Subject: Automated blot processor for the bench

Hello,

Our customers are protein laboratories. Someone there spends half a day changing liquids over a blot or a gel every few minutes. We want a benchtop immunoblot processor with pumped liquids that does this unattended: fill the tray, rock it, empty it, go on to the next liquid. We expect to sell 500 a year.

It must handle nine liquids, from 10 ml of antibody upwards, and return any of them to its own bottle. None may get into another's bottle. 250 ml should move in 90 seconds, and the liquid path must stay tight at 1 bar if a hose is pinched. Liquids are buffers and stains with some ethanol.

The tray base is already tooled. Underneath it has two sockets for 17 mm balls, 164 mm apart. A hook for a 9.5 mm pin, lying front to back, sits 188 mm behind them, 90 mm left of centre and 19.5 mm above the ball centres. Loaded, it weighs 3 kg, centred up to 60 mm behind the sockets. It should rock 3 to 5 degrees each way, 10 to 60 times a minute, and never press a trapped finger with over 50 N. The tray's 6.4 mm bore hose must come off without tools. Our memory key needs an 18 x 4 mm slot.

Bench space is 320 mm wide and 600 mm deep, bottles and loose lines aside. Keep the ball centres within 150 mm of the bench, and the mass under 8 kg. It works from 4 °C cold rooms to 40 °C. A spilt tray must not reach live parts. Mains is 100 to 240 V through a C14 inlet, to IEC 61010-1.

Works cost should stay under €900, and tooling under €40,000. We assemble and test here and have a small machine shop. Nearby suppliers cast, print, mould, machine, fold, extrude, thermoform, and build circuit boards and cables.

Regards,
Product management

# The design

**What the tray and the liquids demand**

The tray weighs 30 N, centred up to 60 mm behind the balls. The hook, 188 mm back, therefore carries 30 x 60 / 188 = 9.6 N. The posts are sized for the full 30 N, because a tray may be set down on them first. To tilt 3 to 5 degrees, the hook must move 10 to 16 mm each way.

Nine liquids need nine separate lines. A tenth position, open to air, lets the shared line be blown empty. Spills will come from directly above the mains parts, so the top must have no holes.

**One pump and one selector**

Nine small pumps would be the simplest scheme. Heads of the 59 mm diameter used here would take 531 mm side by side, against 320 mm of bench. One pump with ten pinch valves fits, but needs ten coils and drivers and leaves a manifold that every liquid wets. I choose one reversible peristaltic pump and one rotary selector with ten ports. That takes two motors, and liquid touches only tubes, hoses, fittings, the tray-hose coupling and the valve's stator and rotor.

Pump and valve stand outside the rear wall, where leaks fall clear of the case. On a side wall the pump and its studs would add 121 mm to a 270 mm case and break the width limit.

**Rocking without piercing the top**

A cam under the tray needs a hole in the top and a spring or gravity to bring the tray back. Instead, a crank behind the rear wall drives an arm up to the hook. The arm pushes and pulls, so no spring is needed. With a 14 mm throw the tilt is asin(14 / 188) = 4.3 degrees each way.

The motors lie flat. An upright one, 110.5 mm long with a 20 mm shaft, would put the ball centres near 159 mm. Lying down, they allow a case top at 118 mm and ball centres at 133.5 mm. The crank axis is 70 mm up, so the arm is 133.5 + 19.5 - 70 = 83 mm between centres. It is anodised aluminium bar, 9.5 x 6.35 mm, with white acetal sleeves on its cross pin. Without a tray it leans on one of two rests.

The balls are black acetal posts, screwed to studs welded on the cover.

**A pump that meters and does not siphon**

The tube has a 4.8 mm bore and 1.6 mm walls. Three rollers run inside a half-circle track of 26 mm radius, so at least one always pinches the tube. The gap under a roller is 2.5 mm, or 0.78 of the two walls. The tube's centreline is 138 mm round and its bore 18.1 mm², which makes 2.5 ml a turn. Less what the rollers squeeze out, I allow 1.9 ml. At 100 rpm, 250 ml takes 79 s, and a 10 ml dose is about five turns.

The head splits into two clear polycarbonate halves under thumb nuts, so a worn tube can be seen and changed from outside. Both halves come from one mould.

**A valve face kept small**

The fittings need room for a socket spanner, so the ports sit on an 18 mm radius. Straight passages would need a rotor face about 43 mm across. Slanting them in to an 8 mm radius brings it down to 23 mm. Six disc springs in series press the PTFE rotor on the PVDF stator with an estimated 470 N, which is at least 11 bar over 415 mm². At a friction of 0.1 that takes about 0.4 N m to turn. The larger face at the same pressure would need about 2.3 N m, and the motor gives 1.5.

The springs are squeezed 1.5 mm in all. Between 4 and 40 °C the 5 mm rotor grows by about 0.02 mm, so the seal force hardly changes.

The rotor's groove is 2 mm wide and the land between ports 2.4 mm. It leaves one port before it meets the next, and the pump stands still while the valve turns.

**Steel box, moulded face**

A moulded case would spend much of the tooling money on one large tool. Laser-cut, folded steel needs none, and it earths. At 1.52 mm, cover and chassis take about 0.25 m², or 3.0 kg. Twice the thickness would take the machine from 6.4 to 9.4 kg, over the limit.

Of the case, only the front is moulded, in flame-retardant ABS: a sloped console and a funnel for the memory key would be awkward to fold. It needs draft, an even 3 mm wall and a keypad pocket that leaves along the mould's pull.

Shafts, posts, pump mount, valve body and drive couplings are turned from bar, then milled or drilled. At 500 to 1,000 a year that suits their close bores and asks for plain diameters and chamfers.

**Three equal drives**

Crank, pump and valve use the same bought 24 V gear motor with encoder, 110 rpm and 1.5 N m: one part to buy and stock. All three sit on one folded bracket. Pump and valve are driven through sliding acetal discs, which take up 0.9 mm of misalignment between bracket and wall. Microswitches give the crank and the valve their home positions.

Also bought are the 24 V supply, fused inlet, mains switch, display, bearings, hoses, fittings and a tray-hose coupling released by a thumb latch.

**Keeping spills outside**

The cover's studs are welded, so nothing pierces its top. Foam seals it on the front and rear walls. A rear lip hangs 2 mm clear of the wall and sheds liquid, a hood covers the inlet, and the crank's 40 mm disc shields its 24 mm shaft hole. Pump and valve have drain holes outside the case. The supply stands 6 mm above the floor.

Liquid running down the sides would enter the vents and the gap round the mains switch, which stands out 3 mm. Above both, a 10 mm aluminium U-profile is therefore stuck along each side, open side down, and drips 10 mm clear of the wall. The joint between cover and bezel would let liquid in too, so it is made 1 mm wide and filled with MS polymer sealant, which sticks to paint and ABS and has to be cut before the cover comes off.

**Order of assembly**

Weld the hood and clinch the nuts into the chassis, coat it, then fit feet, inlet, switch and rests. Build the front with its keypad and screw it on. Stack and leak-test the valve on the bench, and screw it and the pump mount to the rear wall. Lower in the bracket with its motors, then fit crank, supply, controller and wiring. Fit the arm, pump rotor, tube and hoses. The cover, with its drip rails stuck on, goes on last, its earth lead connected while it stands alongside. Sealant then fills its joint with the bezel.

**Check against the brief**

- Nine liquids: met, with ten ports. Keeping them apart: missed so far. The valve never joins two lines, but a film stays in the shared line and must be rinsed out. All ten ports are taken, so a rinse could only go back to a bottle and take the film along. The machine still needs a waste outlet, or the buyer must say whether one of the nine lines may serve as one. What a rinse then leaves behind is to be tested.
- Flow, 10 ml dose and 1 bar: to be tested. The halves' bevelled rims leave a V 0.8 mm deep under the middle of the tube. The rubber must fill it for the pinch to close. At its tip the gap is 2.5 + 0.8 = 3.3 mm, against two walls of 3.2 mm. But the V is only 1.6 mm wide, or 0.64 mm² in section, and the walls, about 10 mm wide when flat, are squeezed by 0.7 mm, which displaces 7 mm² of rubber. That can fill it; whether the pinch then holds 1 bar is to be tested.
- Tilt: met, 4.3 degrees. Rate: 60 a minute is within the motor's speed; smooth running at 10 is to be tested.
- Finger force: missed. A torque limit of 0.49 N m gives 35 N at the hook in mid-stroke, but the crank gains leverage and passes 50 N in about the last 4 mm each way, and sooner on the way down, where the tray's weight helps it. A finger halfway to the balls is pressed twice as hard. Lifting the tray takes only 9.6 x 14 = 0.13 N m, so the limit can come down; how far is to be tested. No limit cures the ends of the stroke: before release the arm needs a sprung catch that lets go both ways, and the gap near the balls a finger guard. The catch's release force, above 9.6 N, and the guard's reach are to be worked out, and the finger force then measured. The model still lacks both catch and guard.
- Tray base: the 17 mm balls, 164 mm apart, and 9.5 mm sleeves fit it. The hook tips 4.3 degrees and slides up to 2 mm along the pin, so its play is to be tested. Memory key: met, 18 x 4 mm slot. Tray hose: met, by the thumb latch.
- Space: met, about 290 mm wide over the drip rails, and about 500 mm deep with the hoses' bend. Ball centres: met, 133.5 mm. Mass: met by estimate, 6.4 kg.
- Spills: to be tested. The side vents and the gap round the mains switch stay the weak spots: the drip rails lead liquid running off the top past them, but a splash from the side can still enter, and the left vents lie above the switch's mains terminals. The vents need baffles inside and the switch a splash-proof boot before release; neither is in the model yet.
- 4 to 40 °C and IEC 61010-1: to be tested. The inlet is a C14 and the supply takes 85 to 264 V.
- Ethanol: met by the wetted parts, which are silicone, PP, PVDF and PTFE. The seal inside the bought coupling must be ordered in a rubber that stands it too, such as EPDM. The polycarbonate pump halves do not like alcohol, so leaks must be rinsed off them and they must not be cleaned with it. That stays open: they are to be tested, clamped, with the buyer's strongest stain, and moulded in another plastic if they crack.
- Cost and tooling: not costed. Parts, labour and moulds must be priced against the €900 and €40,000 before release. The folded case, shared motor type and single pump-half mould serve both.

design.py (build123d, millimetres) builds the pieces and their assembly, and ends with product, the parts list, where each made piece names the folder of its shop programs. Its other words: bodies: what moves as one, the first standing still; joins: how the copies of a body hold; joints: a tree, each at 0 in the pose drawn; after: joints that move first; followers: pushed along until they touch; springs: their two ends; order: each copy with the way it comes from, and how far; show: about six seconds of the product at work; comes_out: pulls right out; pushed: stays until it is moved on; carries: the load of its use; yearly: how many are made in a year; spec: the ratings, loads, sizes and flows of such a product; harnesses: wires and cables with their ends, holds and runs, cut to length; tolerances: datums, sizes and fits that matter, by piece. Part 1 of 3:

FILE: design.py
"""Benchtop blot processor: base unit with a tray rocker, a peristaltic pump and a ten-port selector valve."""
from math import atan, cos, degrees, hypot, radians, sin, tan

from build123d import *


# Case
WIDTH, COVER_DEPTH, FLOOR, TOP = 270, 280, 10, 118
DEPTH, LIP = COVER_DEPTH - 3.5, 10  # the rear wall stands in under the cover's drip lip
SHEET, BEND, COVER_GAP, RELIEF = 1.52, 1.5, 0.2, 4.5
SIDE = WIDTH / 2 - SHEET - COVER_GAP  # outside of the chassis
DECK, REAR, CEILING = FLOOR + SHEET, DEPTH - SHEET, TOP - SHEET  # inner faces
FLANGE, WALL_PLAY = 16, 0.5
FOAM, FOAM_BITE = (WIDTH - 8, 9, 3), 1  # strips under the cover seal on the front and rear walls
VENTS, VENT_PITCH, VENT_FIRST, VENT_Z, VENT_SIZE = 15, 9, 136, 96, (12, 3.5)
COVER_JOINT, RAIL, RAIL_TOP = 1, (10, 10, 1), TOP - 4  # sealed joint to the bezel; drip rails (wide, high, wall) above vents and switch
COVER_SCREW_Y, COVER_SCREW_Z = (100, 192), 18.5
SWITCH_Y, SWITCH_Z, SWITCH_CUT = 239, 35.5, (22, 19.2)
POST_X, POST_Y, POST_HEIGHT, BALL, STEM, POST_THREAD = 82, 110, 15.5, 17, 8.5, 12
POST_RECESS = (5.8, 2)  # for the weld stud's flange
M3_CLEAR, M4_CLEAR, PITCH, EDGE, SMALL_EDGE = 3.4, 4.5, {2: 0.4, 3: 0.5, 4: 0.7, 6: 1}, 0.5, 0.3
CLINCH = {3: (4.2, 6.3, 1.5), 4: (5.4, 7.9, 2)}  # shank, body, height
FEET, FOOT_PAD = [(x, y) for x in (-112, 112) for y in (22, 260)], 6  # they screw in and out to level the tray
FRONT_WINDOW = (224, 80, 68)  # width, height, middle
INLET_X, INLET_Z, INLET_CUT = -48, 34, (27.5, 32)  # IEC 60320 C14
HOOD, HOOD_DEEP, HOOD_TOP = (42, 20), 25, INLET_Z + 21
EARTH, COVER_EARTH = [(-40, 205), (-45, 168)], (-45, 150)  # the inlet's own stud, and one for the supply and the cover
TIE_AT, TIE_SLOTS, TIE_SLOT = [(-90, 185), (-20, 100)], 8, (3, 5)  # bridges for cable ties

# Bezel
WALL, NOSE, SHOULDER, TOP_DRAFT, SIDE_DRAFT, NOTCH_DRAFT = 3, 44, 38.5, 5, 2.5, 5
CONSOLE_X, CONSOLE_Y, CONSOLE_Z, CONSOLE_TILT = -23, -50, 57, 34
NOTCH, JAW, CHIN, CHIN_BOW, CHIN_SLOPE = 68.5, 89.5, -40, 5, 24
MOUTH_X, MOUTH_Z, MOUTH, THROAT, THROAT_Y = 99, 38.5, (17.5, 7), (9.3, 2.3), -35
BOSSES, BOSS, INSERT = [(x, z) for x in (-120, 120) for z in (25, 103)], 10.5, 5.6
SOCKET_Y, SOCKET_SCREWS, KEY_SLOT = -30, 44, (18, 4)

# Keypad, across and up the console
PANEL_TOP, PANEL_BOTTOM, PANEL_BOW, PANEL_HALF = 69.5, -30, 3.5, (65, 68.5)
KEY, KEY_RISE, KEY_TRAVEL = 14.5, 0.6, 0.2
KEYS = {"left": (-10, 19.5), "right": (10, 19.5), "up": (0, 0), "down": (0, -20), "add": (-40, 1.5), "edit": (-57.5, -8.5),
        "delete": (-40, -18.5), "start": (40, 1.5), "stop": (57.5, -8.5), "pause": (40, -18.5)}
WINDOW, WINDOW_V = (87, 20), 45
FILM, SPACER, PCB = 0.254, 2, 1.6
STACK, LEDGE, LEDGE_BELOW, SPACER_BEVEL = FILM + SPACER + PCB, 2.8, 2.2, 1.5
PANEL_SCREWS = [(-50, 14), (-22, -6), (22, -6)]
LCD, LCD_HOLES, LCD_FRONT, HEADER_U, PIN_PITCH = (116, 37), (108, 29), 8, -53.5, 2.54

# Drives behind the rear wall
AXIS_Z, SHAFT_HOLE = 70, 24
STANDOFF, STANDOFFS = 30, [(x, 88) for x in (-120, 40, 120)]
BRACKET_Y = REAR - STANDOFF
BRACKET_HALF, BRACKET_TOP, ARCH_X, ARCH_Z, FOOT, FOOT_SCREWS = 128, 108, -15, 50, 22, [(x, BRACKET_Y - 14) for x in (0, 85)]
MOTOR_Y, MOTOR_SHAFT, MOTOR_BOSS, MOTOR_PCD, GEARBOX_LONG, MOTOR_LONG = BRACKET_Y - SHEET, 8, 22, 28, 39.5, 110.5
MOTOR_PLUG, GROMMETS, GROMMET = (0, -7.2, -MOTOR_LONG - 4.5), [(-34, 80), (70, 96)], 8
HUB, HUB_Y, HUB_BORE_DEPTH, CAM_FLAT, CAM_LONG = 20, MOTOR_Y + 3, 18, 6.7, 5
GRUB = Pos(HUB / 2, 0, 10) * Rot(0, 90, 0)
DOG_LONG, DOG_SLOT, TANG, TANG_LONG, TANG_Y = 22, 4.1, 4, 7.5, DEPTH - 4
OFFSET, DOG_LEAD, DISC_LEAD, TANG_LEAD = 1.5, 0.5, 1.2, 1  # tongue and tang stand off centre, so that they fit one way only
DISC, DISC_AT, DISC_LONG, TONGUE_LONG = 18, DOG_LONG + 0.3, 10.7, 3.8
PILOT, PILOT_LONG, SHROUD, SHROUD_DEEP, WEB_HOLE = SHAFT_HOLE - 0.4, 5, DISC + 1.8, 3.5, 16.5
ONE_WAY, SCREW_DEEP = (60, 180, 290), 9  # angles of screws and pegs
SENSOR_PITCH, SENSOR_HINGE, SENSOR_TABS, SENSOR_SLOT = 9.5, (-8.6, 7.6), (-8, 0.8, 8), (4, 2.2)
SENSOR_AT = (-CAM_FLAT - 16.8, 6.7)  # the hub presses the roller to 13.5 from the holes, 1 past its trip; slots take up the scatter

# Rocker
CRANK_X, THROW, CRANK_DISC, CRANK_LONG, CRANK_THICK = -90, 14, 40, 47.5, 16  # the disc shields the wall's hole
CRANK_PIN, CRANK_THREAD, BUSH, ARM_EYE = 8, 6, 10, 18  # ISO 7379 shoulder screw
ARM, ARM_LEAN, ARM_BAR, ARM_END, ARM_Y = 83, 29, (9.5, 6.35), 5, HUB_Y + CRANK_LONG + 1
CROSS_PIN, CROSS_PIN_LONG, SLEEVE, SLEEVE_BORE, SLEEVE_LONG = 5, 19.5, 9.5, 5.1, 6.1
CAP, CAP_LONG, CAP_GROOVE, CAP_POCKET = 15, 7, (1.3, 0.8, 0.5), (6, 3)  # groove: from the inner face, wide, deep
REST, REST_LONG, REST_THREAD, REST_AT, REST_LEFT = 10, 27.5, 10, 42, -121

# Pump
PUMP_X, PUMP_Y, PUMP_TURN, PUMP_R, PUMP_HALF = 0, 336, 27, 29.5, 26
EAR_R, EAR, THUMB_NUT, STUD_LONG, STUD_END = 34, 10, (11, 15), 125, 398
FLUTES, FLUTE, FLUTE_R, FLUTE_LONG = 6, 4.763, 7, 9
TRACK, TUBE, TUBE_BORE, SPOUT, SPOUT_DEEP, PUMP_WALL = 26, 8, 4.8, 31, 7, 3
LOOP, OCCLUSION = TRACK - TUBE / 2, 2.5  # rollers close the tube to 0.8 of two walls
TRACK_LEAD, TUBE_STOP, DRAIN, DRAIN_AT = 0.8, (12, 5), (6, 2), 23
SHAFT, COLLAR, LOADING_SLOT = 9.5, 14, (2, 2.5)
ROLLER, ROLLER_LONG, ROLLER_PIN, SPOOL, SPOOL_LONG, SPOOL_GAP, SPOOL_CORE, SPOOL_BORE = 14, 15.6, 4, 40.5, 22, 16, 18, 12
ROLLER_R, ROLLER_BORE, PIN_HOLE = TRACK - OCCLUSION - ROLLER / 2, ROLLER_PIN + 0.1, ROLLER_PIN - 0.03
BEARING_BORE, BEARING_OD, BEARING_WIDE, JOURNAL = 10, 26, 8, 9.97  # 6000
BEARING_AT, PUMP_SEAT = PUMP_HALF - PUMP_WALL - BEARING_WIDE, BEARING_OD + 0.02  # the halves slide off their bearings to change the tube
MOUNT, MOUNT_BORE, MOUNT_FLOOR, MOUNT_LONG, MOUNT_SCREW_R, MOUNT_WEEP = 50.8, 44.5, 14, PUMP_Y - PUMP_HALF - DEPTH, 19, 5

# Valve, measured out from the rear wall
VALVE_REACH, VALVE, VALVE_BORE, SEAT_AT, SEAT_HOLE, VALVE_SCREW_R = 85, 68, 38, 6, 21, 29.5
ROTOR, ROTOR_THICK, CARRIER_THICK, GROOVE, GROOVE_DEEP, PEG, PEG_R = 34, 5, 4, 2, 2.5, 3, 13.5
SEAL_FACE, SEAL_RISE, SEAL_R = 23, 1, 8  # the passages slant in from their ports to a small circle, which keeps the face small
PEG_HOLE, PEG_SEAT = PEG - 0.03, PEG + 0.2
STATOR_THICK, SPIGOT, PORTS, PORT_R, PASSAGE = 26, 4, 10, 18, 2.5
PORT, PORT_PITCH, PORT_DRILL, PORT_DEEP, PORT_THREAD = 6.35, 0.907, 5.5, 8, 6.5  # 1/4-28 flat-bottom ports
SPRINGS, SPRING, SPRING_FITTED = 6, (20, 10.2, 0.8), 1.1  # DIN 2093 B 20, each 1.35 free: 470 N, or 14 bar on the face
SPRING_AT = SEAT_AT + BEARING_WIDE
CARRIER_AT = SPRING_AT + SPRINGS * SPRING_FITTED
SEAL_AT = CARRIER_AT + CARRIER_THICK + ROTOR_THICK
STATOR_FACE, BARB_HEX, BARB_TIP, ELBOW, WEEP = SEAL_AT + STATOR_THICK, 3, 12, (4.5, 10), 3
WEEP_AT = Rot(0, 0, -90 - PUMP_TURN) * Pos(VALVE / 2, 0, SPRING_AT + WEEP / 2 + 0.3) * Rot(0, 90, 0)

HOSE, HOSE_BORE, DIP, DIP_BORE, DIP_LONG, DIP_SLANT, DIP_IN, MARKER = 6, 4, 4.6, 3.2, 180, 45, 10, (7.6, 5.8, 4)
BUNDLE = [(122, 400, 44, 14), (180, 398, 38, 9), (232, 358, 36, 13), (255, 298, 31, 9)]  # x, y, z, radius of the ring of hoses
WAIST, WAIST_R, WAIST_AT, FAN, FAN_HEADING, FAN_STRAIGHT = (232, 165, 19.5), 7, 45, 0.16, (-0.3, -0.95, 0.04), 70
COUPLING_AT, COUPLING_TURN, COUPLING, COUPLING_LONG, LATCH_TRAVEL, TRAY_HOSE = (128, 328, 8), -22, 16, 46, 1.5, (11, 6.4, 110)
COUPLING_BODY, COUPLING_STEM = 36, (8, 16)

# Inside the coupling: a spring under the thumb pad lifts the latch's plate into a groove of the insert
LATCH_AT, PLATE_AT, PLATE, PLATE_THICK, PLATE_EYE, PLATE_NECK, PLATE_BARB = 30, 33.2, 11.4, 0.6, 8.6, 5, (0.6, 2)
STEM_GROOVE, STEM_NOSE, UNIT_PLAY = PLATE_EYE - 2 * LATCH_TRAVEL, (5, 2.5), 0.1
LATCH_SPRING, LATCH_SEAT, LATCH_FITTED = (0.6, 5.5, 6.2, 2.5, 3.9), 4.8, 4.6  # spring: wire, outside, free length, active coils, N/mm

# Inside the mains switch: for each pole, a sprung plunger in the rocker rides over the fulcrum of a contact blade and tips it
ROCKER_Z, ROCKER_TILT, POLES, TAB, CONTACT_X, SWITCH_WELL, STOP_RIB = 1, 10, (-5.5, 5.5), (0.8, 4.8), 7, (16.9, 20.3, 11), (1.2, 8.63)
FULCRUM, BLADE, BLADE_TILT, HORNS, HORN = 9.5, (12.2, 4, 0.5), 12, 6.2, (0.5, 1.5, 3.2)  # the fulcrum lies this far under the rocker's pivot
PLUNGER, PLUNGER_LONG, GUIDE, GUIDE_LONG, PLUNGER_SPRING = 2.4, 5, 4, 7.8, (0.3, 2.4, 6.2, 6, 1.45)
NOSE_AT = (FULCRUM * cos(radians(BLADE_TILT)) - BLADE[2] - PLUNGER / 2) / cos(radians(ROCKER_TILT + BLADE_TILT))
PLUNGER_FITTED, PLUNGER_TRAVEL = NOSE_AT + PLUNGER / 2 - PLUNGER_LONG, 1

# Electrics
SUPPLY_AT, SUPPLY_SIZE, SUPPLY_HOLES, TERMINAL_PITCH, TERMINAL_IN, TERMINAL_Z = (-72, 78), (99, 82, 30), (74, 62), 9.5, 8.5, 17
SUPPLY_LIFT = 6  # clear of a wet floor
INLET_PINS, INLET_PIN_LONG = [(-7, 3), (7, 3), (0, 7)], (23, 23, 26)  # live, neutral, and earth, which makes first
BOARD_AT, BOARD, BOARD_HOLES, BOARD_LIFT = (50, 62), (110, 76), (100, 66), 8

UP, DOWN = (Align.CENTER, Align.CENTER, Align.MIN), (Align.CENTER, Align.CENTER, Align.MAX)
CUT, FLIP = Mode.SUBTRACT, Rot(180, 0, 0)


def slope(angle):
    return tan(radians(angle))


def rear(x, z, y=DEPTH, turn=0):
    """A place on the rear wall, with z pointing away from the case."""
    return Pos(x, y, z) * Rot(-90, 0, 0) * Rot(0, 0, turn)


def grid(width, height):
    return [(x * width / 2, y * height / 2) for x in (-1, 1) for y in (-1, 1)]


def ring(radius, count, start=0):
    return PolarLocations(radius, count, start).local_locations


def one_way(radius):
    return [Rot(0, 0, angle) * Pos(radius, 0) for angle in ONE_WAY]


CONSOLE = Pos(CONSOLE_X, CONSOLE_Y, CONSOLE_Z) * Rot(90 - CONSOLE_TILT, 0, 0)
PUMP = rear(PUMP_X, AXIS_Z, PUMP_Y, PUMP_TURN)
VALVE_X, _, VALVE_Z = (PUMP * Pos(VALVE_REACH, -LOOP)).position  # in line with the pump's inlet
VALVE_AT = rear(VALVE_X, VALVE_Z, turn=PUMP_TURN + 180)  # port 0, the air vent, faces the pump
DRIVES = [rear(CRANK_X, AXIS_Z, MOTOR_Y, 180), rear(PUMP_X, AXIS_Z, MOTOR_Y, PUMP_TURN + 90), rear(VALVE_X, VALVE_Z, MOTOR_Y, PUMP_TURN + 90)]
SENSORS = [drive * Pos(*SENSOR_AT, SHEET) * Rot(0, 0, -90) for drive in DRIVES[::2]]
ARM_AT = rear(CRANK_X + THROW, AXIS_Z, ARM_Y, ARM_LEAN - 90)
REST_X, _, REST_Z = (ARM_AT * Pos(REST_AT, (ARM_BAR[0] + REST) / 2)).position
RESTS = [rear(x, REST_Z) for x in (REST_X, REST_LEFT)]
PUMP_STUDS = [rear(PUMP_X, AXIS_Z, turn=PUMP_TURN) * p for p in ring(EAR_R, 2, 90)]
VALVE_SCREWS, PEGS, MOUNT_SCREWS = one_way(VALVE_SCREW_R), one_way(PEG_R), one_way(MOUNT_SCREW_R)
MOUNT_AT, MOUNT_WEEP_AT = rear(PUMP_X, AXIS_Z), Pos(0, MOUNT / 2, MOUNT_FLOOR + MOUNT_WEEP / 2 + 0.3) * Rot(-90, 0, 0)
WALL_SCREWS = [*[VALVE_AT * p for p in VALVE_SCREWS], *[MOUNT_AT * p for p in MOUNT_SCREWS]]
SLANT, SLANT_LONG = degrees(atan((PORT_R - SEAL_R) / (STATOR_THICK - PORT_DEEP))), hypot(PORT_R - SEAL_R, STATOR_THICK - PORT_DEEP)
PASSAGES = [p * Pos(0, 0, -STATOR_THICK) * Rot(0, 180 + SLANT, 0) for p in ring(SEAL_R, PORTS)]
SENSOR_SCREWS = [sensor * p for sensor in SENSORS for p in ring(SENSOR_PITCH / 2, 2)]
COVER_SCREWS = [Pos(s * SIDE, y, COVER_SCREW_Z) * Rot(0, 90 * s, 0) for s in (-1, 1) for y in COVER_SCREW_Y]
SWITCH = Pos(-SIDE, SWITCH_Y, SWITCH_Z) * Rot(0, -90, 0) * Rot(0, 0, 90)
GUIDES = [Pos(0, y, ROCKER_Z) * Rot(0, 180 - ROCKER_TILT, 0) for y in POLES]
FULCRUMS = [Pos(0, y, ROCKER_Z - FULCRUM) for y in POLES]
INLET = rear(INLET_X, INLET_Z, turn=180)
SUPPLY = Pos(*SUPPLY_AT, DECK + SUPPLY_LIFT) * Rot(0, 0, 90)
SUPPLY_POSTS = [SUPPLY * Pos(*p, -SUPPLY_LIFT) for p in grid(*SUPPLY_HOLES)]
BOARD_POSTS = [Pos(*BOARD_AT, FLOOR) * Pos(p) for p in grid(*BOARD_HOLES)]
LCD_POSTS = [Pos(0, WINDOW_V) * Pos(p) for p in grid(*LCD_HOLES)]
HEADER_PINS = [(HEADER_U + (side - 0.5) * PIN_PITCH, WINDOW_V + (row - 3.5) * PIN_PITCH) for row in range(8) for side in (1, 0)]
SOCKET = rear(MOUTH_X, MOUTH_Z, SOCKET_Y)
SOCKET_POSTS = ring(SOCKET_SCREWS / 2, 2)


def pierce(places, diameter):
    """Holes through one thickness of sheet, from either of its faces."""
    with Locations(*places):
        Cylinder(diameter / 2, 2 * SHEET, mode=CUT)


def channel(width, height):
    """Section of sheet folded to a U."""
    with BuildSketch() as section:
        with Locations((0, height)):
            RectangleRounded(width, 2 * height, BEND + SHEET)
            RectangleRounded(width - 2 * SHEET, 2 * (height - SHEET), BEND, mode=CUT)
        Rectangle(width, height, align=(Align.CENTER, Align.MIN), mode=Mode.INTERSECT)
    return section.sketch


def stepped(bore, *steps):
    """A round part from (diameter, from, to) along z."""
    with BuildPart() as part:
        for diameter, low, high in steps:
            with Locations((0, 0, low)):
                Cylinder(diameter / 2, high - low, align=UP)
        if bore:
            Hole(bore / 2)
    return part.part


def tapped(size, depth):
    """A blind thread, drilled three pitches deeper."""
    return stepped(0, (size, 0, depth), (size - PITCH[size], 0, depth + 3 * PITCH[size]))


def rims(part, *levels):
    """The round edges of a turned piece that lie lowest (0) or highest (-1)."""
    return [edge for level in levels for edge in part.edges().filter_by(GeomType.CIRCLE).group_by(Axis.Z)[level]]


# ---- Case

def make_cover():
    with BuildPart() as cover:
        with BuildSketch(Plane((0, COVER_JOINT, TOP), (1, 0, 0), (0, 1, 0))):
            add(channel(WIDTH, TOP - FLOOR))
        extrude(amount=COVER_DEPTH - COVER_JOINT)
        with Locations((0, COVER_DEPTH, TOP)):  # a lip sheds spills clear of the rear wall
            Box(WIDTH - 2 * (BEND + SHEET), 2 * (COVER_DEPTH - DEPTH), 2 * SHEET, mode=CUT)
        with BuildSketch(Plane((0, COVER_DEPTH - LIP, TOP), (0, 1, 0), (-1, 0, 0))):
            add(channel(2 * LIP, LIP))
            Rectangle(LIP, LIP, align=(Align.MIN, Align.MIN), mode=Mode.INTERSECT)
        extrude(amount=WIDTH / 2 - BEND - 2 * SHEET, both=True)
        with BuildSketch(Plane.YZ):
            with Locations(*[(VENT_FIRST + k * VENT_PITCH, VENT_Z) for k in range(VENTS)]):
                SlotOverall(*VENT_SIZE, rotation=90)
            with Locations(*[(y, COVER_SCREW_Z) for y in COVER_SCREW_Y]):
                Circle(M3_CLEAR / 2 + 0.2)
        extrude(amount=WIDTH, both=True, mode=CUT)
        with BuildSketch(Plane.YZ):  # the notch drops over the mains switch
            with Locations((SWITCH_Y, FLOOR)):
                RectangleRounded(SWITCH_CUT[1] + 3.5, 2 * (SWITCH_Z - FLOOR) + SWITCH_CUT[0] + 3.5, 1)
        extrude(amount=-WIDTH, mode=CUT)
    return cover.part


def make_chassis():
    with BuildPart() as chassis:
        with BuildSketch(Plane((0, DEPTH / 2, FLOOR), (0, 1, 0), (1, 0, 0))):
            add(channel(DEPTH, CEILING - FOAM[2] + FOAM_BITE - FLOOR))
        extrude(amount=SIDE - WALL_PLAY, both=True)
        chamfer(chassis.edges().filter_by(Axis.Y).group_by(Axis.Z)[-1], 2)
        with Locations(*[(x, DEPTH / 2 + y, FLOOR) for x, y in grid(2 * SIDE, DEPTH)]):
            Box(2 * RELIEF, 2 * RELIEF, 2 * RELIEF, mode=CUT)
        with Locations((0, DEPTH / 2, FLOOR)):
            Box(2 * SIDE, DEPTH - 2 * RELIEF, SHEET, align=UP, mode=CUT)
        with BuildSketch(Plane((0, DEPTH / 2, FLOOR), (1, 0, 0), (0, -1, 0))):
            add(channel(2 * SIDE, FLANGE))
        extrude(amount=DEPTH / 2 - RELIEF, both=True)
        with BuildSketch(Plane(SWITCH)):
            RectangleRounded(SWITCH_CUT[1] + 16, SWITCH_CUT[0] + 14, 3)
        extrude(amount=-SHEET)
        with Locations(SWITCH):
            Box(*SWITCH_CUT[::-1], 2 * SHEET, mode=CUT)
        with Locations(INLET):
            Box(*INLET_CUT, 2 * SHEET, mode=CUT)
        with BuildSketch(Plane.XZ):
            with Locations((0, FRONT_WINDOW[2])):
                RectangleRounded(*FRONT_WINDOW[:2], 8)
        extrude(amount=-SHEET, mode=CUT)
        pierce([drive * Pos(0, 0, DEPTH - MOTOR_Y) for drive in DRIVES], SHAFT_HOLE)
        pierce([*RESTS, *WALL_SCREWS, *[rear(*p) for p in STANDOFFS], *[rear(*p, 0) for p in BOSSES], *[(*p, FLOOR) for p in FOOT_SCREWS]], M4_CLEAR)
        pierce([*PUMP_STUDS, *[(*p, FLOOR) for p in FEET]], CLINCH[4][0])
        pierce([*COVER_SCREWS, *BOARD_POSTS], CLINCH[3][0])
        pierce(SUPPLY_POSTS, M3_CLEAR + 0.2)
        pierce([(*p, FLOOR) for p in EARTH], 4)
        with Locations(*[(*p, FLOOR) for p in TIE_AT]), GridLocations(TIE_SLOTS, 0, 2, 1):
            Box(*TIE_SLOT, 2 * SHEET, mode=CUT)
    return chassis.part


def make_inlet_hood():
    with BuildPart() as hood:
        with BuildSketch(Plane((0, 0, 0), (1, 0, 0), (0, 1, 0))):
            add(channel(*HOOD))
        extrude(amount=HOOD_DEEP)
    return hood.part


def make_motor_bracket():
    with BuildPart() as bracket:
        with BuildSketch(Plane((-BRACKET_HALF, BRACKET_Y - FOOT, DECK), (0, 1, 0), (1, 0, 0))):
            add(channel(2 * FOOT, BRACKET_TOP - DECK))
            Rectangle(FOOT, BRACKET_TOP, align=(Align.MIN, Align.MIN), mode=Mode.INTERSECT)
        extrude(amount=2 * BRACKET_HALF)
        with BuildSketch(Plane.XZ):  # arch over the mains wiring
            with Locations((ARCH_X - BRACKET_HALF, 0)):
                RectangleRounded(2 * BRACKET_HALF, 2 * ARCH_Z, 8)
        extrude(amount=-DEPTH, mode=CUT)
        with Locations((BRACKET_HALF, BRACKET_Y, DECK)):
            Box(2 * FOOT, 3 * FOOT, 2 * FLANGE, mode=CUT)
        pierce(DRIVES, MOTOR_BOSS + 0.2)
        pierce([drive * p for drive in DRIVES for p in ring(MOTOR_PCD / 2, 4, 45)], M3_CLEAR)
        with BuildSketch(*map(Plane, SENSOR_SCREWS)):
            SlotOverall(*SENSOR_SLOT, rotation=90)
        extrude(amount=-SHEET, mode=CUT)
        pierce([rear(*p, BRACKET_Y) for p in STANDOFFS], M4_CLEAR + 0.5)
        pierce([rear(*p, BRACKET_Y) for p in GROMMETS], GROMMET)
        pierce([(*p, DECK) for p in FOOT_SCREWS], CLINCH[4][0])
    return bracket.part


def make_ball_post():
    with BuildPart() as post:
        Cylinder(STEM / 2, POST_HEIGHT, align=UP)
        with Locations((0, 0, POST_HEIGHT)):
            Sphere(BALL / 2)
        add(tapped(4, POST_THREAD), mode=CUT)
        Cylinder(POST_RECESS[0] / 2, POST_RECESS[1], align=UP, mode=CUT)
    return post.part


# ---- Bezel and keypad

def taper(middle, half, draft):
    """Plan of a block that narrows toward the front."""
    with BuildSketch() as plan:
        Polygon(*[(middle + s * (half + y * slope(draft)), y) for s, y in ((-1, 0), (-1, -100), (1, -100), (1, 0))], align=None)
    return plan.sketch


def bezel_form(inset):
    """The bezel as a solid, inset from its skin."""
    middle, rise = (TOP + FLOOR) / 2, (TOP - FLOOR) / 2 - inset
    top = lambda y, side: (y, middle + side * (rise + y * slope(TOP_DRAFT)))
    face = Plane(CONSOLE).offset(-inset)
    with BuildPart() as notch:
        add(taper(CONSOLE_X, NOTCH + inset, -NOTCH_DRAFT))
        extrude(amount=TOP)
        split(bisect_by=face)
    with BuildPart() as jaw:
        with BuildSketch(face):
            with BuildLine():
                chin = ThreePointArc((-JAW, CHIN + inset + CHIN_BOW * 1.15), (0, CHIN + inset), (JAW, CHIN + inset + CHIN_BOW * 1.15))
                Polyline(chin @ 1, (JAW, 25), (-JAW, 25), chin @ 0)
            make_face()
        extrude(amount=36, dir=(0, cos(radians(CHIN_SLOPE)), -sin(radians(CHIN_SLOPE))))
        add(extrude(taper(CONSOLE_X, JAW - inset, NOTCH_DRAFT), TOP, mode=Mode.PRIVATE), mode=Mode.INTERSECT)
        split(bisect_by=Plane((0, 0, middle - rise), z_dir=(0, slope(TOP_DRAFT), 1)))
    with BuildPart() as form:
        with BuildSketch(Plane.YZ):
            with BuildLine():
                front = ThreePointArc(top(inset - SHOULDER - inset / 4, 1), (inset - NOSE, middle), top(inset - SHOULDER - inset / 4, -1))
                Polyline(front @ 1, top(0, -1), top(0, 1), front @ 0)
            make_face()
        extrude(amount=WIDTH, both=True)
        add(extrude(taper(0, WIDTH / 2 - inset, SIDE_DRAFT), TOP, mode=Mode.PRIVATE), mode=Mode.INTERSECT)
        add(notch, mode=CUT)
        add(jaw)
    return form.part


def panel(inset=0, lift=0):
    """Outline of the keypad."""
    (upper, lower), bottom = (half - inset for half in PANEL_HALF), PANEL_BOTTOM + inset + lift
    with BuildSketch() as outline:
        with BuildLine():
            bow = ThreePointArc((-lower, bottom + PANEL_BOW), (0, bottom), (lower, bottom + PANEL_BOW))
            Polyline(bow @ 1, (upper, PANEL_TOP - inset), (-upper, PANEL_TOP - inset), bow @ 0)
        make_face()
        fillet(outline.vertices(), 2.5)
    return outline.sketch


def console_loft(near, near_depth, far, far_depth):
    """A drafted block between two outlines under the console, sheared to lie along the mould's pull."""
    shear = (far_depth - near_depth) * slope(CONSOLE_TILT)
    return loft([CONSOLE * Pos(0, 0, -near_depth) * near, CONSOLE * Pos(0, shear, -far_depth) * far], mode=Mode.PRIVATE)


def bezel_skin():
    """The solid that the mould's cavity closes round."""
    with BuildPart() as skin:
        add(bezel_form(0))
        creases = [edge for edge in skin.edges() if edge.center().Y < -1 and not edge.is_interior]
        fillet(creases, 1)
        add(CONSOLE * extrude(panel(-0.3), -FILM, mode=Mode.PRIVATE), mode=CUT)
        add(console_loft(panel(LEDGE - 0.6), FILM, Pos(0, -2.4) * panel(LEDGE - 0.3, LEDGE_BELOW), STACK), mode=CUT)
        for y, size in ((-NOSE, MOUTH), (THROAT_Y, THROAT)):  # mouth for the program key
            with BuildSketch(Plane(rear(MOUTH_X, MOUTH_Z, y))):
                Ellipse(*size)
        loft(mode=CUT)
        with BuildSketch(Plane(rear(MOUTH_X, MOUTH_Z, THROAT_Y - 5))):  # the funnel runs into a slot 1 larger than the socket's
            Rectangle(KEY_SLOT[0] + 1.6, KEY_SLOT[1] + 1.6)
        extrude(amount=7, taper=3, mode=CUT)
    return skin.part


def make_bezel():
    reach, high = LCD[0] / 2 + 1.3, WINDOW_V + LCD[1] / 2
    with BuildSketch() as opening:  # for the display and the key board's plug
        Polygon((-reach, high + 2), (-reach, high - 41), (20, high - 41), (20, 4), (reach, 4), (reach, high + 2), align=None)
        fillet(opening.vertices(), 1.5)
    wider = offset(opening.sketch, 0.3)
    slots = [Pos(0, -1) * SlotOverall(5.6 + draft, M3_CLEAR + draft, rotation=90) for draft in (0, 0.2)]
    with BuildPart() as room:
        add(bezel_form(WALL))
        add(console_loft(Pos(0, -0.6) * panel(-0.3), WALL - 0.5, Pos(0, -0.6) * panel(), STACK + WALL), mode=CUT)
        for y, size in ((-NOSE, MOUTH), (THROAT_Y + 1, THROAT)):
            with BuildSketch(Plane(rear(MOUTH_X, MOUTH_Z, y))):
                Ellipse(size[0] + 3.5, size[1] + 3.5)
        loft(mode=CUT)
        with BuildSketch(Plane.XZ):
            with Locations(*BOSSES):
                Circle(BOSS / 2)
            with Locations(*[(x * 1.07, z) for x, z in BOSSES]):
                Rectangle(11, 1.4)
        extrude(amount=NOSE, taper=-0.5, mode=CUT)
        with Locations(*[SOCKET * p for p in SOCKET_POSTS]):
            Cone(3.4, 3.2, NOSE + SOCKET_Y, align=DOWN, mode=CUT)
    with BuildPart() as bezel:
        add(bezel_skin())
        add(room, mode=CUT)
        add(console_loft(opening.sketch, STACK, wider, STACK + WALL + 0.5), mode=CUT)
        for p in PANEL_SCREWS:  # slots, so that they leave along the pull
            add(console_loft(Pos(p) * slots[0], STACK, Pos(p) * slots[1], STACK + WALL + 0.5), mode=CUT)
        with Locations(*[SOCKET * p for p in SOCKET_POSTS]):
            Cylinder(1.15, 8.5, align=DOWN, mode=CUT)
        with Locations(*[rear(*p, 0) for p in BOSSES]):
            Cone(INSERT / 2 - 0.05, INSERT / 2 + 0.03, 9, align=DOWN, mode=CUT)  # for an M4 heat-set insert
            Cone(2.25, 2.7, SHOULDER - 0.5, align=DOWN, mode=CUT)  # cored, so that the front doesn't sink
    return bezel.part


def key_pads():
    with BuildPart() as pads:
        with Locations(*KEYS.values()):
            Cone(KEY / 2, KEY / 2 - KEY_RISE, KEY_RISE, align=UP)
    return pads.part


def make_overlay():
    with BuildPart() as film:
        extrude(panel(), -FILM)
        add(key_pads())  # embossed
        add(Pos(0, 0, -FILM) * key_pads(), mode=CUT)
        with BuildSketch():
            with Locations((0, WINDOW_V)):
                RectangleRounded(*WINDOW, 1)
        extrude(amount=-FILM, mode=CUT)
    return film.part


def make_key_spacer():  # clear, so that it also glazes the display
    with BuildPart() as spacer:
        extrude(panel(LEDGE), SPACER)
        chamfer(spacer.edges().group_by(Axis.Z)[0], SPACER_BEVEL)  # it reaches out over the pocket's sloping wall, under the lowest keys
        with BuildSketch():
            with Locations(*KEYS.values(), *LCD_POSTS, *PANEL_SCREWS):
                Circle(3.25)
            with Locations((HEADER_U, WINDOW_V)):
                RectangleRounded(5, 20, 1)
        extrude(amount=SPACER, mode=CUT)
    return spacer.part


def make_key_board():
    with BuildPart() as board:
        with BuildSketch():
            add(panel(LEDGE, LEDGE_BELOW))
            with Locations((0, WINDOW_V)):
                RectangleRounded(WINDOW[0] + 1, WINDOW[1] + 1, 1, mode=CUT)
            with Locations(*LCD_POSTS, *PANEL_SCREWS):
                Circle(1.6, mode=CUT)
            with Locations(*HEADER_PINS):
                Circle(0.5, mode=CUT)
        extrude(amount=PCB)
    return board.part


def make_controller():
    with BuildPart() as board:
        with BuildSketch():
            RectangleRounded(*BOARD, 2)
            with Locations(*grid(*BOARD_HOLES)):
                Circle(1.6, mode=CUT)
        extrude(amount=PCB)
    return board.part


# ---- Rocker

def hub(length):
    """Goes on a motor's shaft, with a set screw on its flat, and a flat of its own that works the home switch."""
    with BuildPart() as part:
        Cylinder(HUB / 2, length, align=UP)
        Cylinder(MOTOR_SHAFT / 2, HUB_BORE_DEPTH, align=UP, mode=CUT)
        chamfer(rims(part, 0), SMALL_EDGE)
        with Locations(GRUB):
            Cylinder(2, HUB, mode=CUT)
        with Locations((-CAM_FLAT - HUB / 2, 0)):
            Box(HUB, HUB, CAM_LONG, align=UP, mode=CUT)
    return part.part


def make_crank():
    with BuildPart() as crank:
        with Locations((0, 0, CRANK_LONG)):
            Cylinder(CRANK_DISC / 2, CRANK_THICK, align=DOWN)
        chamfer(rims(crank, 0, -1), EDGE)
        with Locations((-THROW, 0, CRANK_LONG)):
            Hole(CRANK_THREAD / 2)
        add(hub(CRANK_LONG - CRANK_THICK))
    return crank.part


def make_arm():
    with BuildPart() as arm:
        with BuildSketch() as outline:
            Rectangle(ARM + ARM_END, ARM_BAR[0], align=(Align.MIN, Align.CENTER))
            Circle(ARM_EYE / 2)
            fillet(outline.vertices().filter_by_position(Axis.X, 0, ARM_EYE), 6)
        extrude(amount=ARM_BAR[1])
        Hole(BUSH / 2)
        with Locations((ARM, 0)):
            Hole(CROSS_PIN / 2)
    return arm.part


def make_cross_pin():
    with BuildPart() as pin:
        Cylinder(CROSS_PIN / 2 + 0.02, CROSS_PIN_LONG)
        chamfer(pin.edges().filter_by(GeomType.CIRCLE), SMALL_EDGE)
        Hole(1.5)
    return pin.part


def make_end_cap():
    with BuildPart() as cap:
        with BuildSketch(Plane.XZ):
            with BuildLine():
                dome = RadiusArc((CAP / 2, 2.6), (3.3, CAP_LONG), -5)
                Polyline(dome @ 1, (0, CAP_LONG), (0, 0), (CAP / 2 - EDGE, 0), (CAP / 2, EDGE), dome @ 0)
            make_face()
            with Locations((CAP / 2, CAP_GROOVE[0])):
                Rectangle(2 * CAP_GROOVE[2], CAP_GROOVE[1], align=(Align.CENTER, Align.MIN), mode=CUT)
        revolve(axis=Axis.Z)
        with Locations((0, 0, CAP_LONG)):
            CounterBoreHole(M3_CLEAR / 2, CAP_POCKET[0] / 2, CAP_POCKET[1])
    return cap.part


def make_arm_rest():
    with BuildPart() as rest:
        Cylinder(REST / 2, REST_LONG, align=UP)
        chamfer(rims(rest, 0, -1), EDGE)
        add(tapped(4, REST_THREAD), mode=CUT)
    return rest.part


def sleeve(outside, bore, length, edge=0):
    with BuildPart() as part:
        Cylinder(outside / 2, length, align=UP)
        if edge:
            chamfer(rims(part, 0, -1), edge)
        Hole(bore / 2)
    return part.part


def make_sleeve():
    return sleeve(SLEEVE, SLEEVE_BORE, SLEEVE_LONG, SMALL_EDGE)


# ---- Pump

def drive_slot(depth, lead):
    """An off-centre slot along y, down from z = 0, with a lead-in."""
    with BuildPart() as slot:
        with BuildSketch(Plane.XZ):
            Polygon((0, -depth), (DOG_SLOT / 2, -depth), (DOG_SLOT / 2, -lead), (DOG_SLOT / 2 + lead, 0), (0, 0), align=None)
            mirror(about=Plane.YZ)
        extrude(amount=HUB, both=True)
    return Pos(OFFSET, 0) * slot.part


def make_drive_dog():
    with BuildPart() as dog:
        add(hub(DOG_LONG))
        Hole(MOTOR_SHAFT / 2)
        add(Pos(0, 0, DOG_LONG) * drive_slot(DOG_LONG - HUB_BORE_DEPTH, DOG_LEAD), mode=CUT)
    return dog.part


def make_drive_disc():  # an Oldham disc: it slides one way in the dog and the other on the tang, and takes up 0.9 mm of offset
    with BuildPart() as disc:
        with Locations((0, 0, -TONGUE_LONG)):
            Cylinder(DISC / 2, TONGUE_LONG + DISC_LONG, align=UP)
        with Locations((OFFSET, 0)), GridLocations(TANG + DISC, 0, 2, 1):
            Box(DISC, DISC, TONGUE_LONG, align=DOWN, mode=CUT)
        add(Pos(0, 0, DISC_LONG) * Rot(0, 0, 90) * drive_slot(TANG_LONG, DISC_LEAD), mode=CUT)
    return disc.part


def tang_flats():
    """What is cut from a shaft's end, up from z = 0, to leave the tang for a drive disc."""
    with BuildPart() as flats:
        with BuildSketch(Plane.XZ):
            Polygon((TANG / 2, TANG_LONG), (TANG / 2, TANG_LEAD), (TANG / 2 - TANG_LEAD, 0), (BEARING_BORE, 0), (BEARING_BORE, TANG_LONG), align=None)
            mirror(about=Plane.YZ)
        extrude(amount=BEARING_BORE, both=True)
    return flats.part


def wall_body(diameter, length, screws):
    """Stands in a hole of the rear wall on a pilot, is screwed from inside, and keeps a drive disc captive against its dog."""
    with BuildPart() as body:
        add(stepped(WEB_HOLE, (PILOT, -PILOT_LONG, 0), (diameter, 0, length)))
        chamfer(body.edges().filter_by(GeomType.CIRCLE).filter_by(lambda edge: edge.radius > PILOT) + [max(rims(body, 0), key=lambda edge: edge.radius)], EDGE)
        add(stepped(0, (SHROUD, -PILOT_LONG, SHROUD_DEEP)), mode=CUT)
        with Locations(*screws):
            add(tapped(4, SCREW_DEEP), mode=CUT)
    return body.part


def horseshoe(radius, reach):
    with BuildSketch() as outline:
        with BuildLine():
            track = ThreePointArc((0, radius), (-radius, 0), (0, -radius))
            Polyline(track @ 1, (reach, -radius), (reach, radius), track @ 0)
        make_face()
        fillet(outline.vertices().group_by(Axis.X)[-1], radius - TRACK + 0.5)
    return outline.sketch


def pump_skin():
    """The solid that the mould's cavity closes round."""
    with BuildPart() as skin:
        extrude(horseshoe(PUMP_R + 0.6, SPOUT), SPOUT_DEEP + PUMP_WALL, taper=3)
        Cone(PUMP_R, PUMP_R - PUMP_HALF * slope(1), PUMP_HALF, align=UP)
        fillet(rims(skin, -1), 1.5)
        with BuildSketch():
            with PolarLocations(EAR_R, 2, 90):
                Circle(EAR / 2)
                with Locations((-EAR / 2, 0)):
                    Rectangle(4, 4)
        extrude(amount=PUMP_HALF, taper=0.5)
        with BuildSketch(Plane.XY.offset(PUMP_HALF)):  # centres the head on its mount
            Circle(MOUNT_BORE / 2 - 0.15)
            Circle(MOUNT_BORE / 2 - 2, mode=CUT)
        extrude(amount=1.5)
    return skin.part


def make_pump_half():
    with BuildPart() as half:
        add(pump_skin())
        extrude(horseshoe(TRACK, SPOUT - PUMP_WALL), SPOUT_DEEP, taper=1, mode=CUT)
        Cone(TRACK - 0.2, TRACK - 0.6, PUMP_HALF - PUMP_WALL, align=UP, mode=CUT)
        Cone(TRACK + TRACK_LEAD, TRACK - 0.2, TRACK_LEAD + 0.2, align=UP, mode=CUT)  # leads the flattened tube into the track
        with Locations((DRAIN_AT, 0)):  # a split tube drains at the lower of these slots
            Box(DRAIN[0], 2 * EAR_R, DRAIN[1], align=UP, mode=CUT)
        with Locations((0, 0, BEARING_AT)):
            Cone(BEARING_OD / 2 + 2.2, BEARING_OD / 2 + 2.4, BEARING_WIDE, align=UP)
            Cylinder(PUMP_SEAT / 2, BEARING_WIDE, align=UP, mode=CUT)
        Hole(SEAT_HOLE / 2)
        with Locations(*[Pos(SPOUT, s * LOOP) * Rot(0, 90, 0) for s in (-1, 1)]):  # these grip the tube
            Cylinder(TUBE / 2 - 0.4, 2 * PUMP_WALL + 0.2, mode=CUT)
        with Locations((0, EAR_R)):  # a collar and its seat set the halves to each other
            Cylinder(3.45, 2, align=DOWN)
        with Locations((0, -EAR_R)):
            Cylinder(3.5, 2.3, align=UP, mode=CUT)
        with Locations(*[(0, s * EAR_R, -2) for s in (-1, 1)]):
            Cone(M4_CLEAR / 2 + 0.15, M4_CLEAR / 2 - 0.1, PUMP_HALF + 2, align=UP, mode=CUT)
    return half.part


def make_pump_mount():
    with BuildPart() as mount:
        add(wall_body(MOUNT, MOUNT_LONG, MOUNT_SCREWS))
        add(stepped(0, (MOUNT_BORE, MOUNT_FLOOR, MOUNT_LONG)), mode=CUT)
        chamfer(min(rims(mount, -1), key=lambda edge: edge.radius), EDGE)
        with Locations(MOUNT_WEEP_AT):  # what creeps along the shaft drains here, outside the case
            Cylinder(MOUNT_WEEP / 2, MOUNT / 2, mode=CUT)
    return mount.part


def make_pump_shaft():
    with BuildPart() as shaft:
        add(stepped(0, (SHAFT, TANG_Y - PUMP_Y, PUMP_HALF)))
        chamfer(rims(shaft, 0, -1), EDGE)
        Cylinder(BEARING_BORE / 2 + 0.005, 2 * (BEARING_AT + BEARING_WIDE))  # bearing seats
        Cylinder(SPOOL_BORE / 2 + 0.02, 2 * BEARING_AT - 0.3)
        chamfer(shaft.edges().filter_by(GeomType.CIRCLE).group_by(SortBy.RADIUS)[-1], SMALL_EDGE)
        add(stepped(0, (COLLAR, 0.15 - BEARING_AT, -SPOOL_LONG / 2)))  # the spool is pressed up to this
        add(Pos(-OFFSET, 0, TANG_Y - PUMP_Y) * tang_flats(), mode=CUT)
        with Locations((0, 0, PUMP_HALF)):  # a screwdriver turns the rotor, to wind the tube in and to find the disc's slot
            Box(SHAFT, *LOADING_SLOT, align=DOWN, mode=CUT)
    return shaft.part


def make_spool():
    with BuildPart() as spool:
        Cylinder(SPOOL / 2, SPOOL_LONG)
        chamfer(rims(spool, 0, -1), SMALL_EDGE)
        Cylinder(SPOOL / 2, SPOOL_GAP, mode=CUT)
        Cylinder(SPOOL_CORE / 2, SPOOL_GAP)
        Hole(SPOOL_BORE / 2)
        with PolarLocations(ROLLER_R, 3):
            Hole(PIN_HOLE / 2)
    return spool.part


def make_roller():
    return sleeve(ROLLER, ROLLER_BORE, ROLLER_LONG, EDGE)


def make_thumb_nut():
    with BuildPart() as nut:
        add(sleeve(THUMB_NUT[0], 4, THUMB_NUT[1], EDGE))
        with Locations((0, 0, THUMB_NUT[1])), PolarLocations(FLUTE_R, FLUTES):
            Cylinder(FLUTE / 2, FLUTE_LONG, align=DOWN, mode=CUT)
    return nut.part


# ---- Valve

def make_valve_housing():
    with BuildPart() as housing:
        add(wall_body(VALVE, SEAL_AT + SPIGOT, VALVE_SCREWS))
        add(stepped(0, (BEARING_OD, SEAT_AT, SPRING_AT), (VALVE_BORE, SPRING_AT, SEAL_AT + SPIGOT)), mode=CUT)  # the springs hold the bearing on its shoulder
        chamfer(min(rims(housing, -1), key=lambda edge: edge.radius), EDGE)
        with Locations(*[p * Pos(0, 0, SEAL_AT + SPIGOT) * FLIP for p in VALVE_SCREWS]):
            add(tapped(4, SCREW_DEEP), mode=CUT)
        with Locations(WEEP_AT):  # a leak drains here, outside the case
            Cylinder(WEEP / 2, VALVE - VALVE_BORE + WEEP, mode=CUT)
    return housing.part


def make_valve_spindle():
    with BuildPart() as spindle:
        with Locations((0, 0, TANG_Y - DEPTH)):
            Cylinder(JOURNAL / 2, CARRIER_AT + DEPTH - TANG_Y, align=UP)
        with Locations((0, 0, CARRIER_AT)):
            Cylinder(ROTOR / 2, CARRIER_THICK, align=UP)
        chamfer(rims(spindle, 0, -1), EDGE)
        with Locations(*PEGS):  # the pegs are pressed flush with the back
            Hole(PEG_HOLE / 2)
        add(Pos(OFFSET, 0, TANG_Y - DEPTH) * tang_flats(), mode=CUT)
    return spindle.part


def make_valve_rotor():
    with BuildPart() as rotor:
        Cylinder(ROTOR / 2, ROTOR_THICK - SEAL_RISE, align=UP)
        Cylinder(SEAL_FACE / 2, ROTOR_THICK, align=UP)
        with BuildSketch(Plane.XY.offset(ROTOR_THICK)):  # joins the common port to one of the ten, and leaves each before it meets the next
            SlotCenterPoint((SEAL_R / 2, 0), (0, 0), GROOVE)
        extrude(amount=-GROOVE_DEEP, mode=CUT)
        with Locations(*PEGS):
            Hole(PEG_SEAT / 2)
    return rotor.part


def make_stator():
    with BuildPart() as stator:
        Cylinder(VALVE / 2, STATOR_THICK - SPIGOT, align=DOWN)
        Cylinder(VALVE_BORE / 2 - 0.05, STATOR_THICK, align=DOWN)
        chamfer(rims(stator, 0, -1), EDGE)
        Hole(PASSAGE / 2)
        with Locations(*PASSAGES):
            Cylinder(PASSAGE / 2, 2 * (SLANT_LONG + 1), mode=CUT)
        with Locations((0, 0), *ring(PORT_R, PORTS)):
            Cylinder(PORT_DRILL / 2, PORT_DEEP, align=DOWN, mode=CUT)
            Cylinder(PORT / 2, PORT_THREAD, align=DOWN, mode=CUT)
        with Locations(*VALVE_SCREWS):
            Hole(M4_CLEAR / 2)
    return stator.part


# ---- Lines

def make_dip_tube():
    with BuildPart() as tube:
        add(sleeve(DIP, DIP_BORE, DIP_LONG + DIP))
        split(bisect_by=Plane((0, 0, DIP_LONG), z_dir=(-slope(DIP_SLANT), 0, -1)))  # a slanted tip can't seal on the bottle's floor
    return tube.part


def make_marker():
    return sleeve(*MARKER)


def make_tray_hose():
    return sleeve(*TRAY_HOSE)


def across(point, heading):
    return Location(Plane(point, Vector(heading).cross(Vector(0, 0, 1)), heading))


def line_angle(k):
    return PUMP_TURN + 180 + (k - 0.5) * 360 / (PORTS - 1)

def dip_place(k):
    twist = degrees(atan(FAN * FAN_STRAIGHT / WAIST_R))
    return across(WAIST, FAN_HEADING) * Rot(0, 0, line_angle(k) + twist) * Pos(WAIST_R, 0) * Rot(-degrees(atan(FAN)), 0, 0) * Pos(0, 0, -WAIST_AT)


BARBS = [VALVE_AT * Pos(0, 0, STATOR_FACE) * p for p in ring(PORT_R, PORTS)]
TRAIL = [Vector(VALVE_X, DEPTH + STATOR_FACE, VALVE_Z), *(Vector(p[:3]) for p in BUNDLE), Vector(WAIST) - Vector(FAN_HEADING) * FAN_STRAIGHT]
STATIONS = [across(here, after - before) for before, here, after in zip(TRAIL, TRAIL[1:], TRAIL[2:])]
COUPLER = Pos(COUPLING_AT) * Rot(0, 0, COUPLING_TURN) * Rot(0, 90, 0)
LATCH_POCKET = Pos(-LATCH_SEAT, 0, LATCH_AT) * Rot(0, -90, 0)
LINES = range(1, PORTS)


def along(place, z):
    return (place * Pos(0, 0, z)).position


def hose(path, outside, bore):
    with BuildPart() as part:
        with BuildSketch(Plane(path @ 0, z_dir=path % 0)):
            Circle(outside / 2)
            Circle(bore / 2, mode=CUT)
        sweep(path=path)
    return part.part


def make_hose(k):
    stations = [place * Rot(0, 0, line_angle(k)) * Pos(p[3], 0) for place, p in zip(STATIONS, BUNDLE)]
    places = [BARBS[k] * Pos(0, 0, BARB_TIP + 12), *stations, dip_place(k) * Pos(0, 0, WAIST_AT - FAN_STRAIGHT)]
    with BuildLine() as path:
        Line(along(BARBS[k], BARB_HEX), places[0].position)
        Spline([p.position for p in places], tangents=[p.z_axis.direction for p in places])
        Line(places[-1].position, along(dip_place(k), DIP_IN))
    return hose(path.wire(), HOSE, HOSE_BORE)


def make_pump_tube():  # drawn round, also where rollers and notches squeeze it
    point = lambda x, y, z=0: (PUMP * Pos(x, y, z)).position
    high, stop = DEPTH + STATOR_FACE + ELBOW[1] - PUMP_Y, SPOUT + TUBE_STOP[1]
    tip = VALVE_REACH - ELBOW[0] - BARB_TIP + BARB_HEX
    with BuildLine() as path:
        start = Line(point(VALVE_REACH - ELBOW[0], -LOOP, high), point(tip, -LOOP, high))
        down = TangentArc(start @ 1, point((tip + stop) / 2, -LOOP, high / 2), tangent=start % 1)
        home = TangentArc(down @ 1, point(stop, -LOOP), tangent=down % 1)
        Line(home @ 1, point(0, -LOOP))
        ThreePointArc(point(0, -LOOP), point(-LOOP, 0), point(0, LOOP))
        leg = Line(point(0, LOOP), point(60, LOOP))
        end = Line(along(COUPLER, -BARB_TIP), COUPLER.position)
        Spline(leg @ 1, end @ 0, tangents=(leg % 1, end % 0))
    with BuildPart() as tube:
        add(hose(path.wire(), TUBE, TUBE_BORE))
        with Locations(*[PUMP * Pos(SPOUT, s * LOOP) * Rot(0, 90, 0) for s in (-1, 1)]):  # stops keep it from walking either way
            add(sleeve(TUBE_STOP[0], TUBE - 1, TUBE_STOP[1]))
    return tube.part


# ---- Bought parts

def screw(size, length, head, height, crown, socket=0):
    with BuildPart() as part:
        Cylinder(head / 2, height, align=UP)
        fillet(rims(part, -1), crown)
        Cylinder(size / 2, length, align=DOWN)
        with BuildSketch(Plane.XY.offset(height)):
            if socket:
                RegularPolygon(socket / 2, 6, major_radius=False)
            else:
                Rectangle(size, size / 5)
                Rectangle(size / 5, size)
        extrude(amount=-height / 2, mode=CUT)
    return part.part


def pan(size, length):
    head, height = {2: (4, 1.6), 2.9: (5.5, 2.4), 3: (5.6, 2.4), 4: (8, 3.1)}[size]
    return screw(size, length, head, height, height / 2)


def button_head(length):
    return screw(3, length, 5.7, 1.65, 1.3, 2)


def hexagon(flats, bore, length):
    with BuildPart() as part:
        with BuildSketch():
            RegularPolygon(flats / 2, 6, major_radius=False)
            Circle(bore / 2, mode=CUT)
        extrude(amount=length)
    return part.part


def clinch_nut(size):
    shank, body, height = CLINCH[size]
    return stepped(size, (shank, -0.9, 0), (body, 0, height))


def make_foot():
    with BuildPart() as foot:
        Cone(8.5, 10, FOOT_PAD, align=UP)
        fillet(rims(foot, 0), 1.1)
        add(stepped(0, (16, FOOT_PAD - 1.5, FOOT_PAD)), mode=CUT)
    return foot.part


def make_drip_rail():
    """A U-profile, open side down."""
    wide, high, wall = RAIL
    with BuildPart() as rail:
        Box(wide, COVER_DEPTH - COVER_JOINT, high, align=DOWN)
        with Locations((0, 0, -wall)):
            Box(wide - 2 * wall, COVER_DEPTH, high, align=DOWN, mode=CUT)
    return rail.part


def make_joint_seal():
    """Fills the joint between bezel and cover, across the top and down both sides."""
    with BuildPart() as seal:
        with BuildSketch(Plane((0, 0, TOP), (1, 0, 0), (0, 1, 0))):
            add(channel(WIDTH, TOP - FLOOR))
        extrude(amount=COVER_JOINT)
    return seal.part


def make_valve_spring():
    """A disc spring as fitted, standing on its inner edge."""
    outside, bore, thick = SPRING
    with BuildPart() as spring:
        with BuildSketch(Plane.XZ):
            Polygon((bore / 2, 0), (outside / 2, SPRING_FITTED - thick), (outside / 2, SPRING_FITTED), (bore / 2, thick), align=None)
        revolve(axis=Axis.Z)
    return spring.part


def coil(spring, length):
    wire, outside, *_ = spring
    return sleeve(outside, outside - 2 * wire, length)


def make_gearbox():
    with BuildPart() as gearbox:
        add(stepped(0, (MOTOR_BOSS, 0, 2.5), (36, -GEARBOX_LONG, 0)))
        with PolarLocations(MOTOR_PCD / 2, 4, 45):
            Cylinder(1.5, 14, mode=CUT)
        Cylinder(MOTOR_SHAFT / 2 + 0.1, 14, mode=CUT)
    return gearbox.part


def make_motor():
    with BuildPart() as motor:
        add(stepped(0, (35.9, 14 - MOTOR_LONG, -GEARBOX_LONG), (32.2, -MOTOR_LONG, -GEARBOX_LONG)))
        with Locations(MOTOR_PLUG):  # six-way socket
            Box(15, 5, 4.5, align=UP)
            Box(13, 3.6, 3.5, align=UP, mode=CUT)
    return motor.part


def make_motor_shaft():
    with BuildPart() as shaft:
        add(stepped(0, (MOTOR_SHAFT, -7, 20)))
        with Locations((MOTOR_SHAFT - 1, 0, 5)):
            Box(MOTOR_SHAFT, MOTOR_SHAFT, 15, align=UP, mode=CUT)
    return shaft.part


def make_home_switch():
    with BuildPart() as case:
        with Locations((0, 2.2)):
            Box(19.8, 10.2, 6.4, align=UP)
        with Locations(*ring(SENSOR_PITCH / 2, 2)):
            Hole(1.175)
        with Locations((*SENSOR_HINGE, 3.2)):
            Cylinder(0.65, 3.8, mode=CUT)
        with Locations((-2.5, 5.9, 3.2)):  # the plunger's guide
            Box(2.9, 2.8, 2.1, mode=CUT)
    return case.part


def make_switch_lever():
    with BuildPart() as lever:
        with Locations(Pos(*SENSOR_HINGE, 3.2) * Rot(0, 0, 12.5)):
            Cylinder(0.6, 3.6)
            with Locations((8, 0)):
                Box(16, 0.3, 3.6)
            with Locations(*[(16, 2, z) for z in (-1.65, 1.65)]):
                Box(2, 4.3, 0.3)
            with Locations((16, 3.4)):
                Cylinder(2.4, 3)
                Cylinder(0.6, 4)
        with Locations(Pos(-2.5, 6.3, 3.2) * Rot(-90, 0, 0)):
            Cylinder(1, 2.55, align=UP)
    return lever.part


def make_switch_tabs():
    with BuildPart() as tabs:
        with Locations(*[Pos(x, -7.1, 3.2) * Rot(0, 90, 0) for x in SENSOR_TABS]):
            with Locations((0, 1)):
                Box(3.2, 6.4, 0.5)
            Cylinder(0.8, 0.5, mode=CUT)
    return tabs.part


def make_standoff():
    with BuildPart() as standoff:
        add(Rot(0, 0, 30) * hexagon(7, 4, STANDOFF))
        add(stepped(0, (4, 10, STANDOFF - 10)))
    return standoff.part


def blade_seat():  # the terminals are drawn as one with the housing
    """The middle terminal's knife edge, the rest for the open blade, and the outer terminal's contact over the blade's tip."""
    floor, wall, half = FULCRUM - ROCKER_Z - SWITCH_WELL[2], SWITCH_WELL[0] / 2, TAB[0] / 2
    opened = (Rot(0, BLADE_TILT, 0) * Pos(BLADE[0] / 2, 0)).position
    closed = (Rot(0, -BLADE_TILT, 0) * Pos(BLADE[0] / 2, 0, BLADE[2])).position
    with BuildPart() as seat:
        with BuildSketch(Plane.XZ):
            Polygon((0, 0), (-half, -half), (-half, floor), (half, floor), (half, -half), align=None)
            with Locations((opened.X, floor)):
                Rectangle(TAB[0], opened.Z - floor, align=(Align.CENTER, Align.MIN))
            with Locations((wall, closed.Z)):
                Rectangle(TAB[0], closed.Z - floor, align=(Align.MAX, Align.MAX))
                Rectangle(wall + half - closed.X, TAB[0], align=(Align.MAX, Align.MIN))
        extrude(amount=TAB[1] / 2, both=True)
    return seat.part
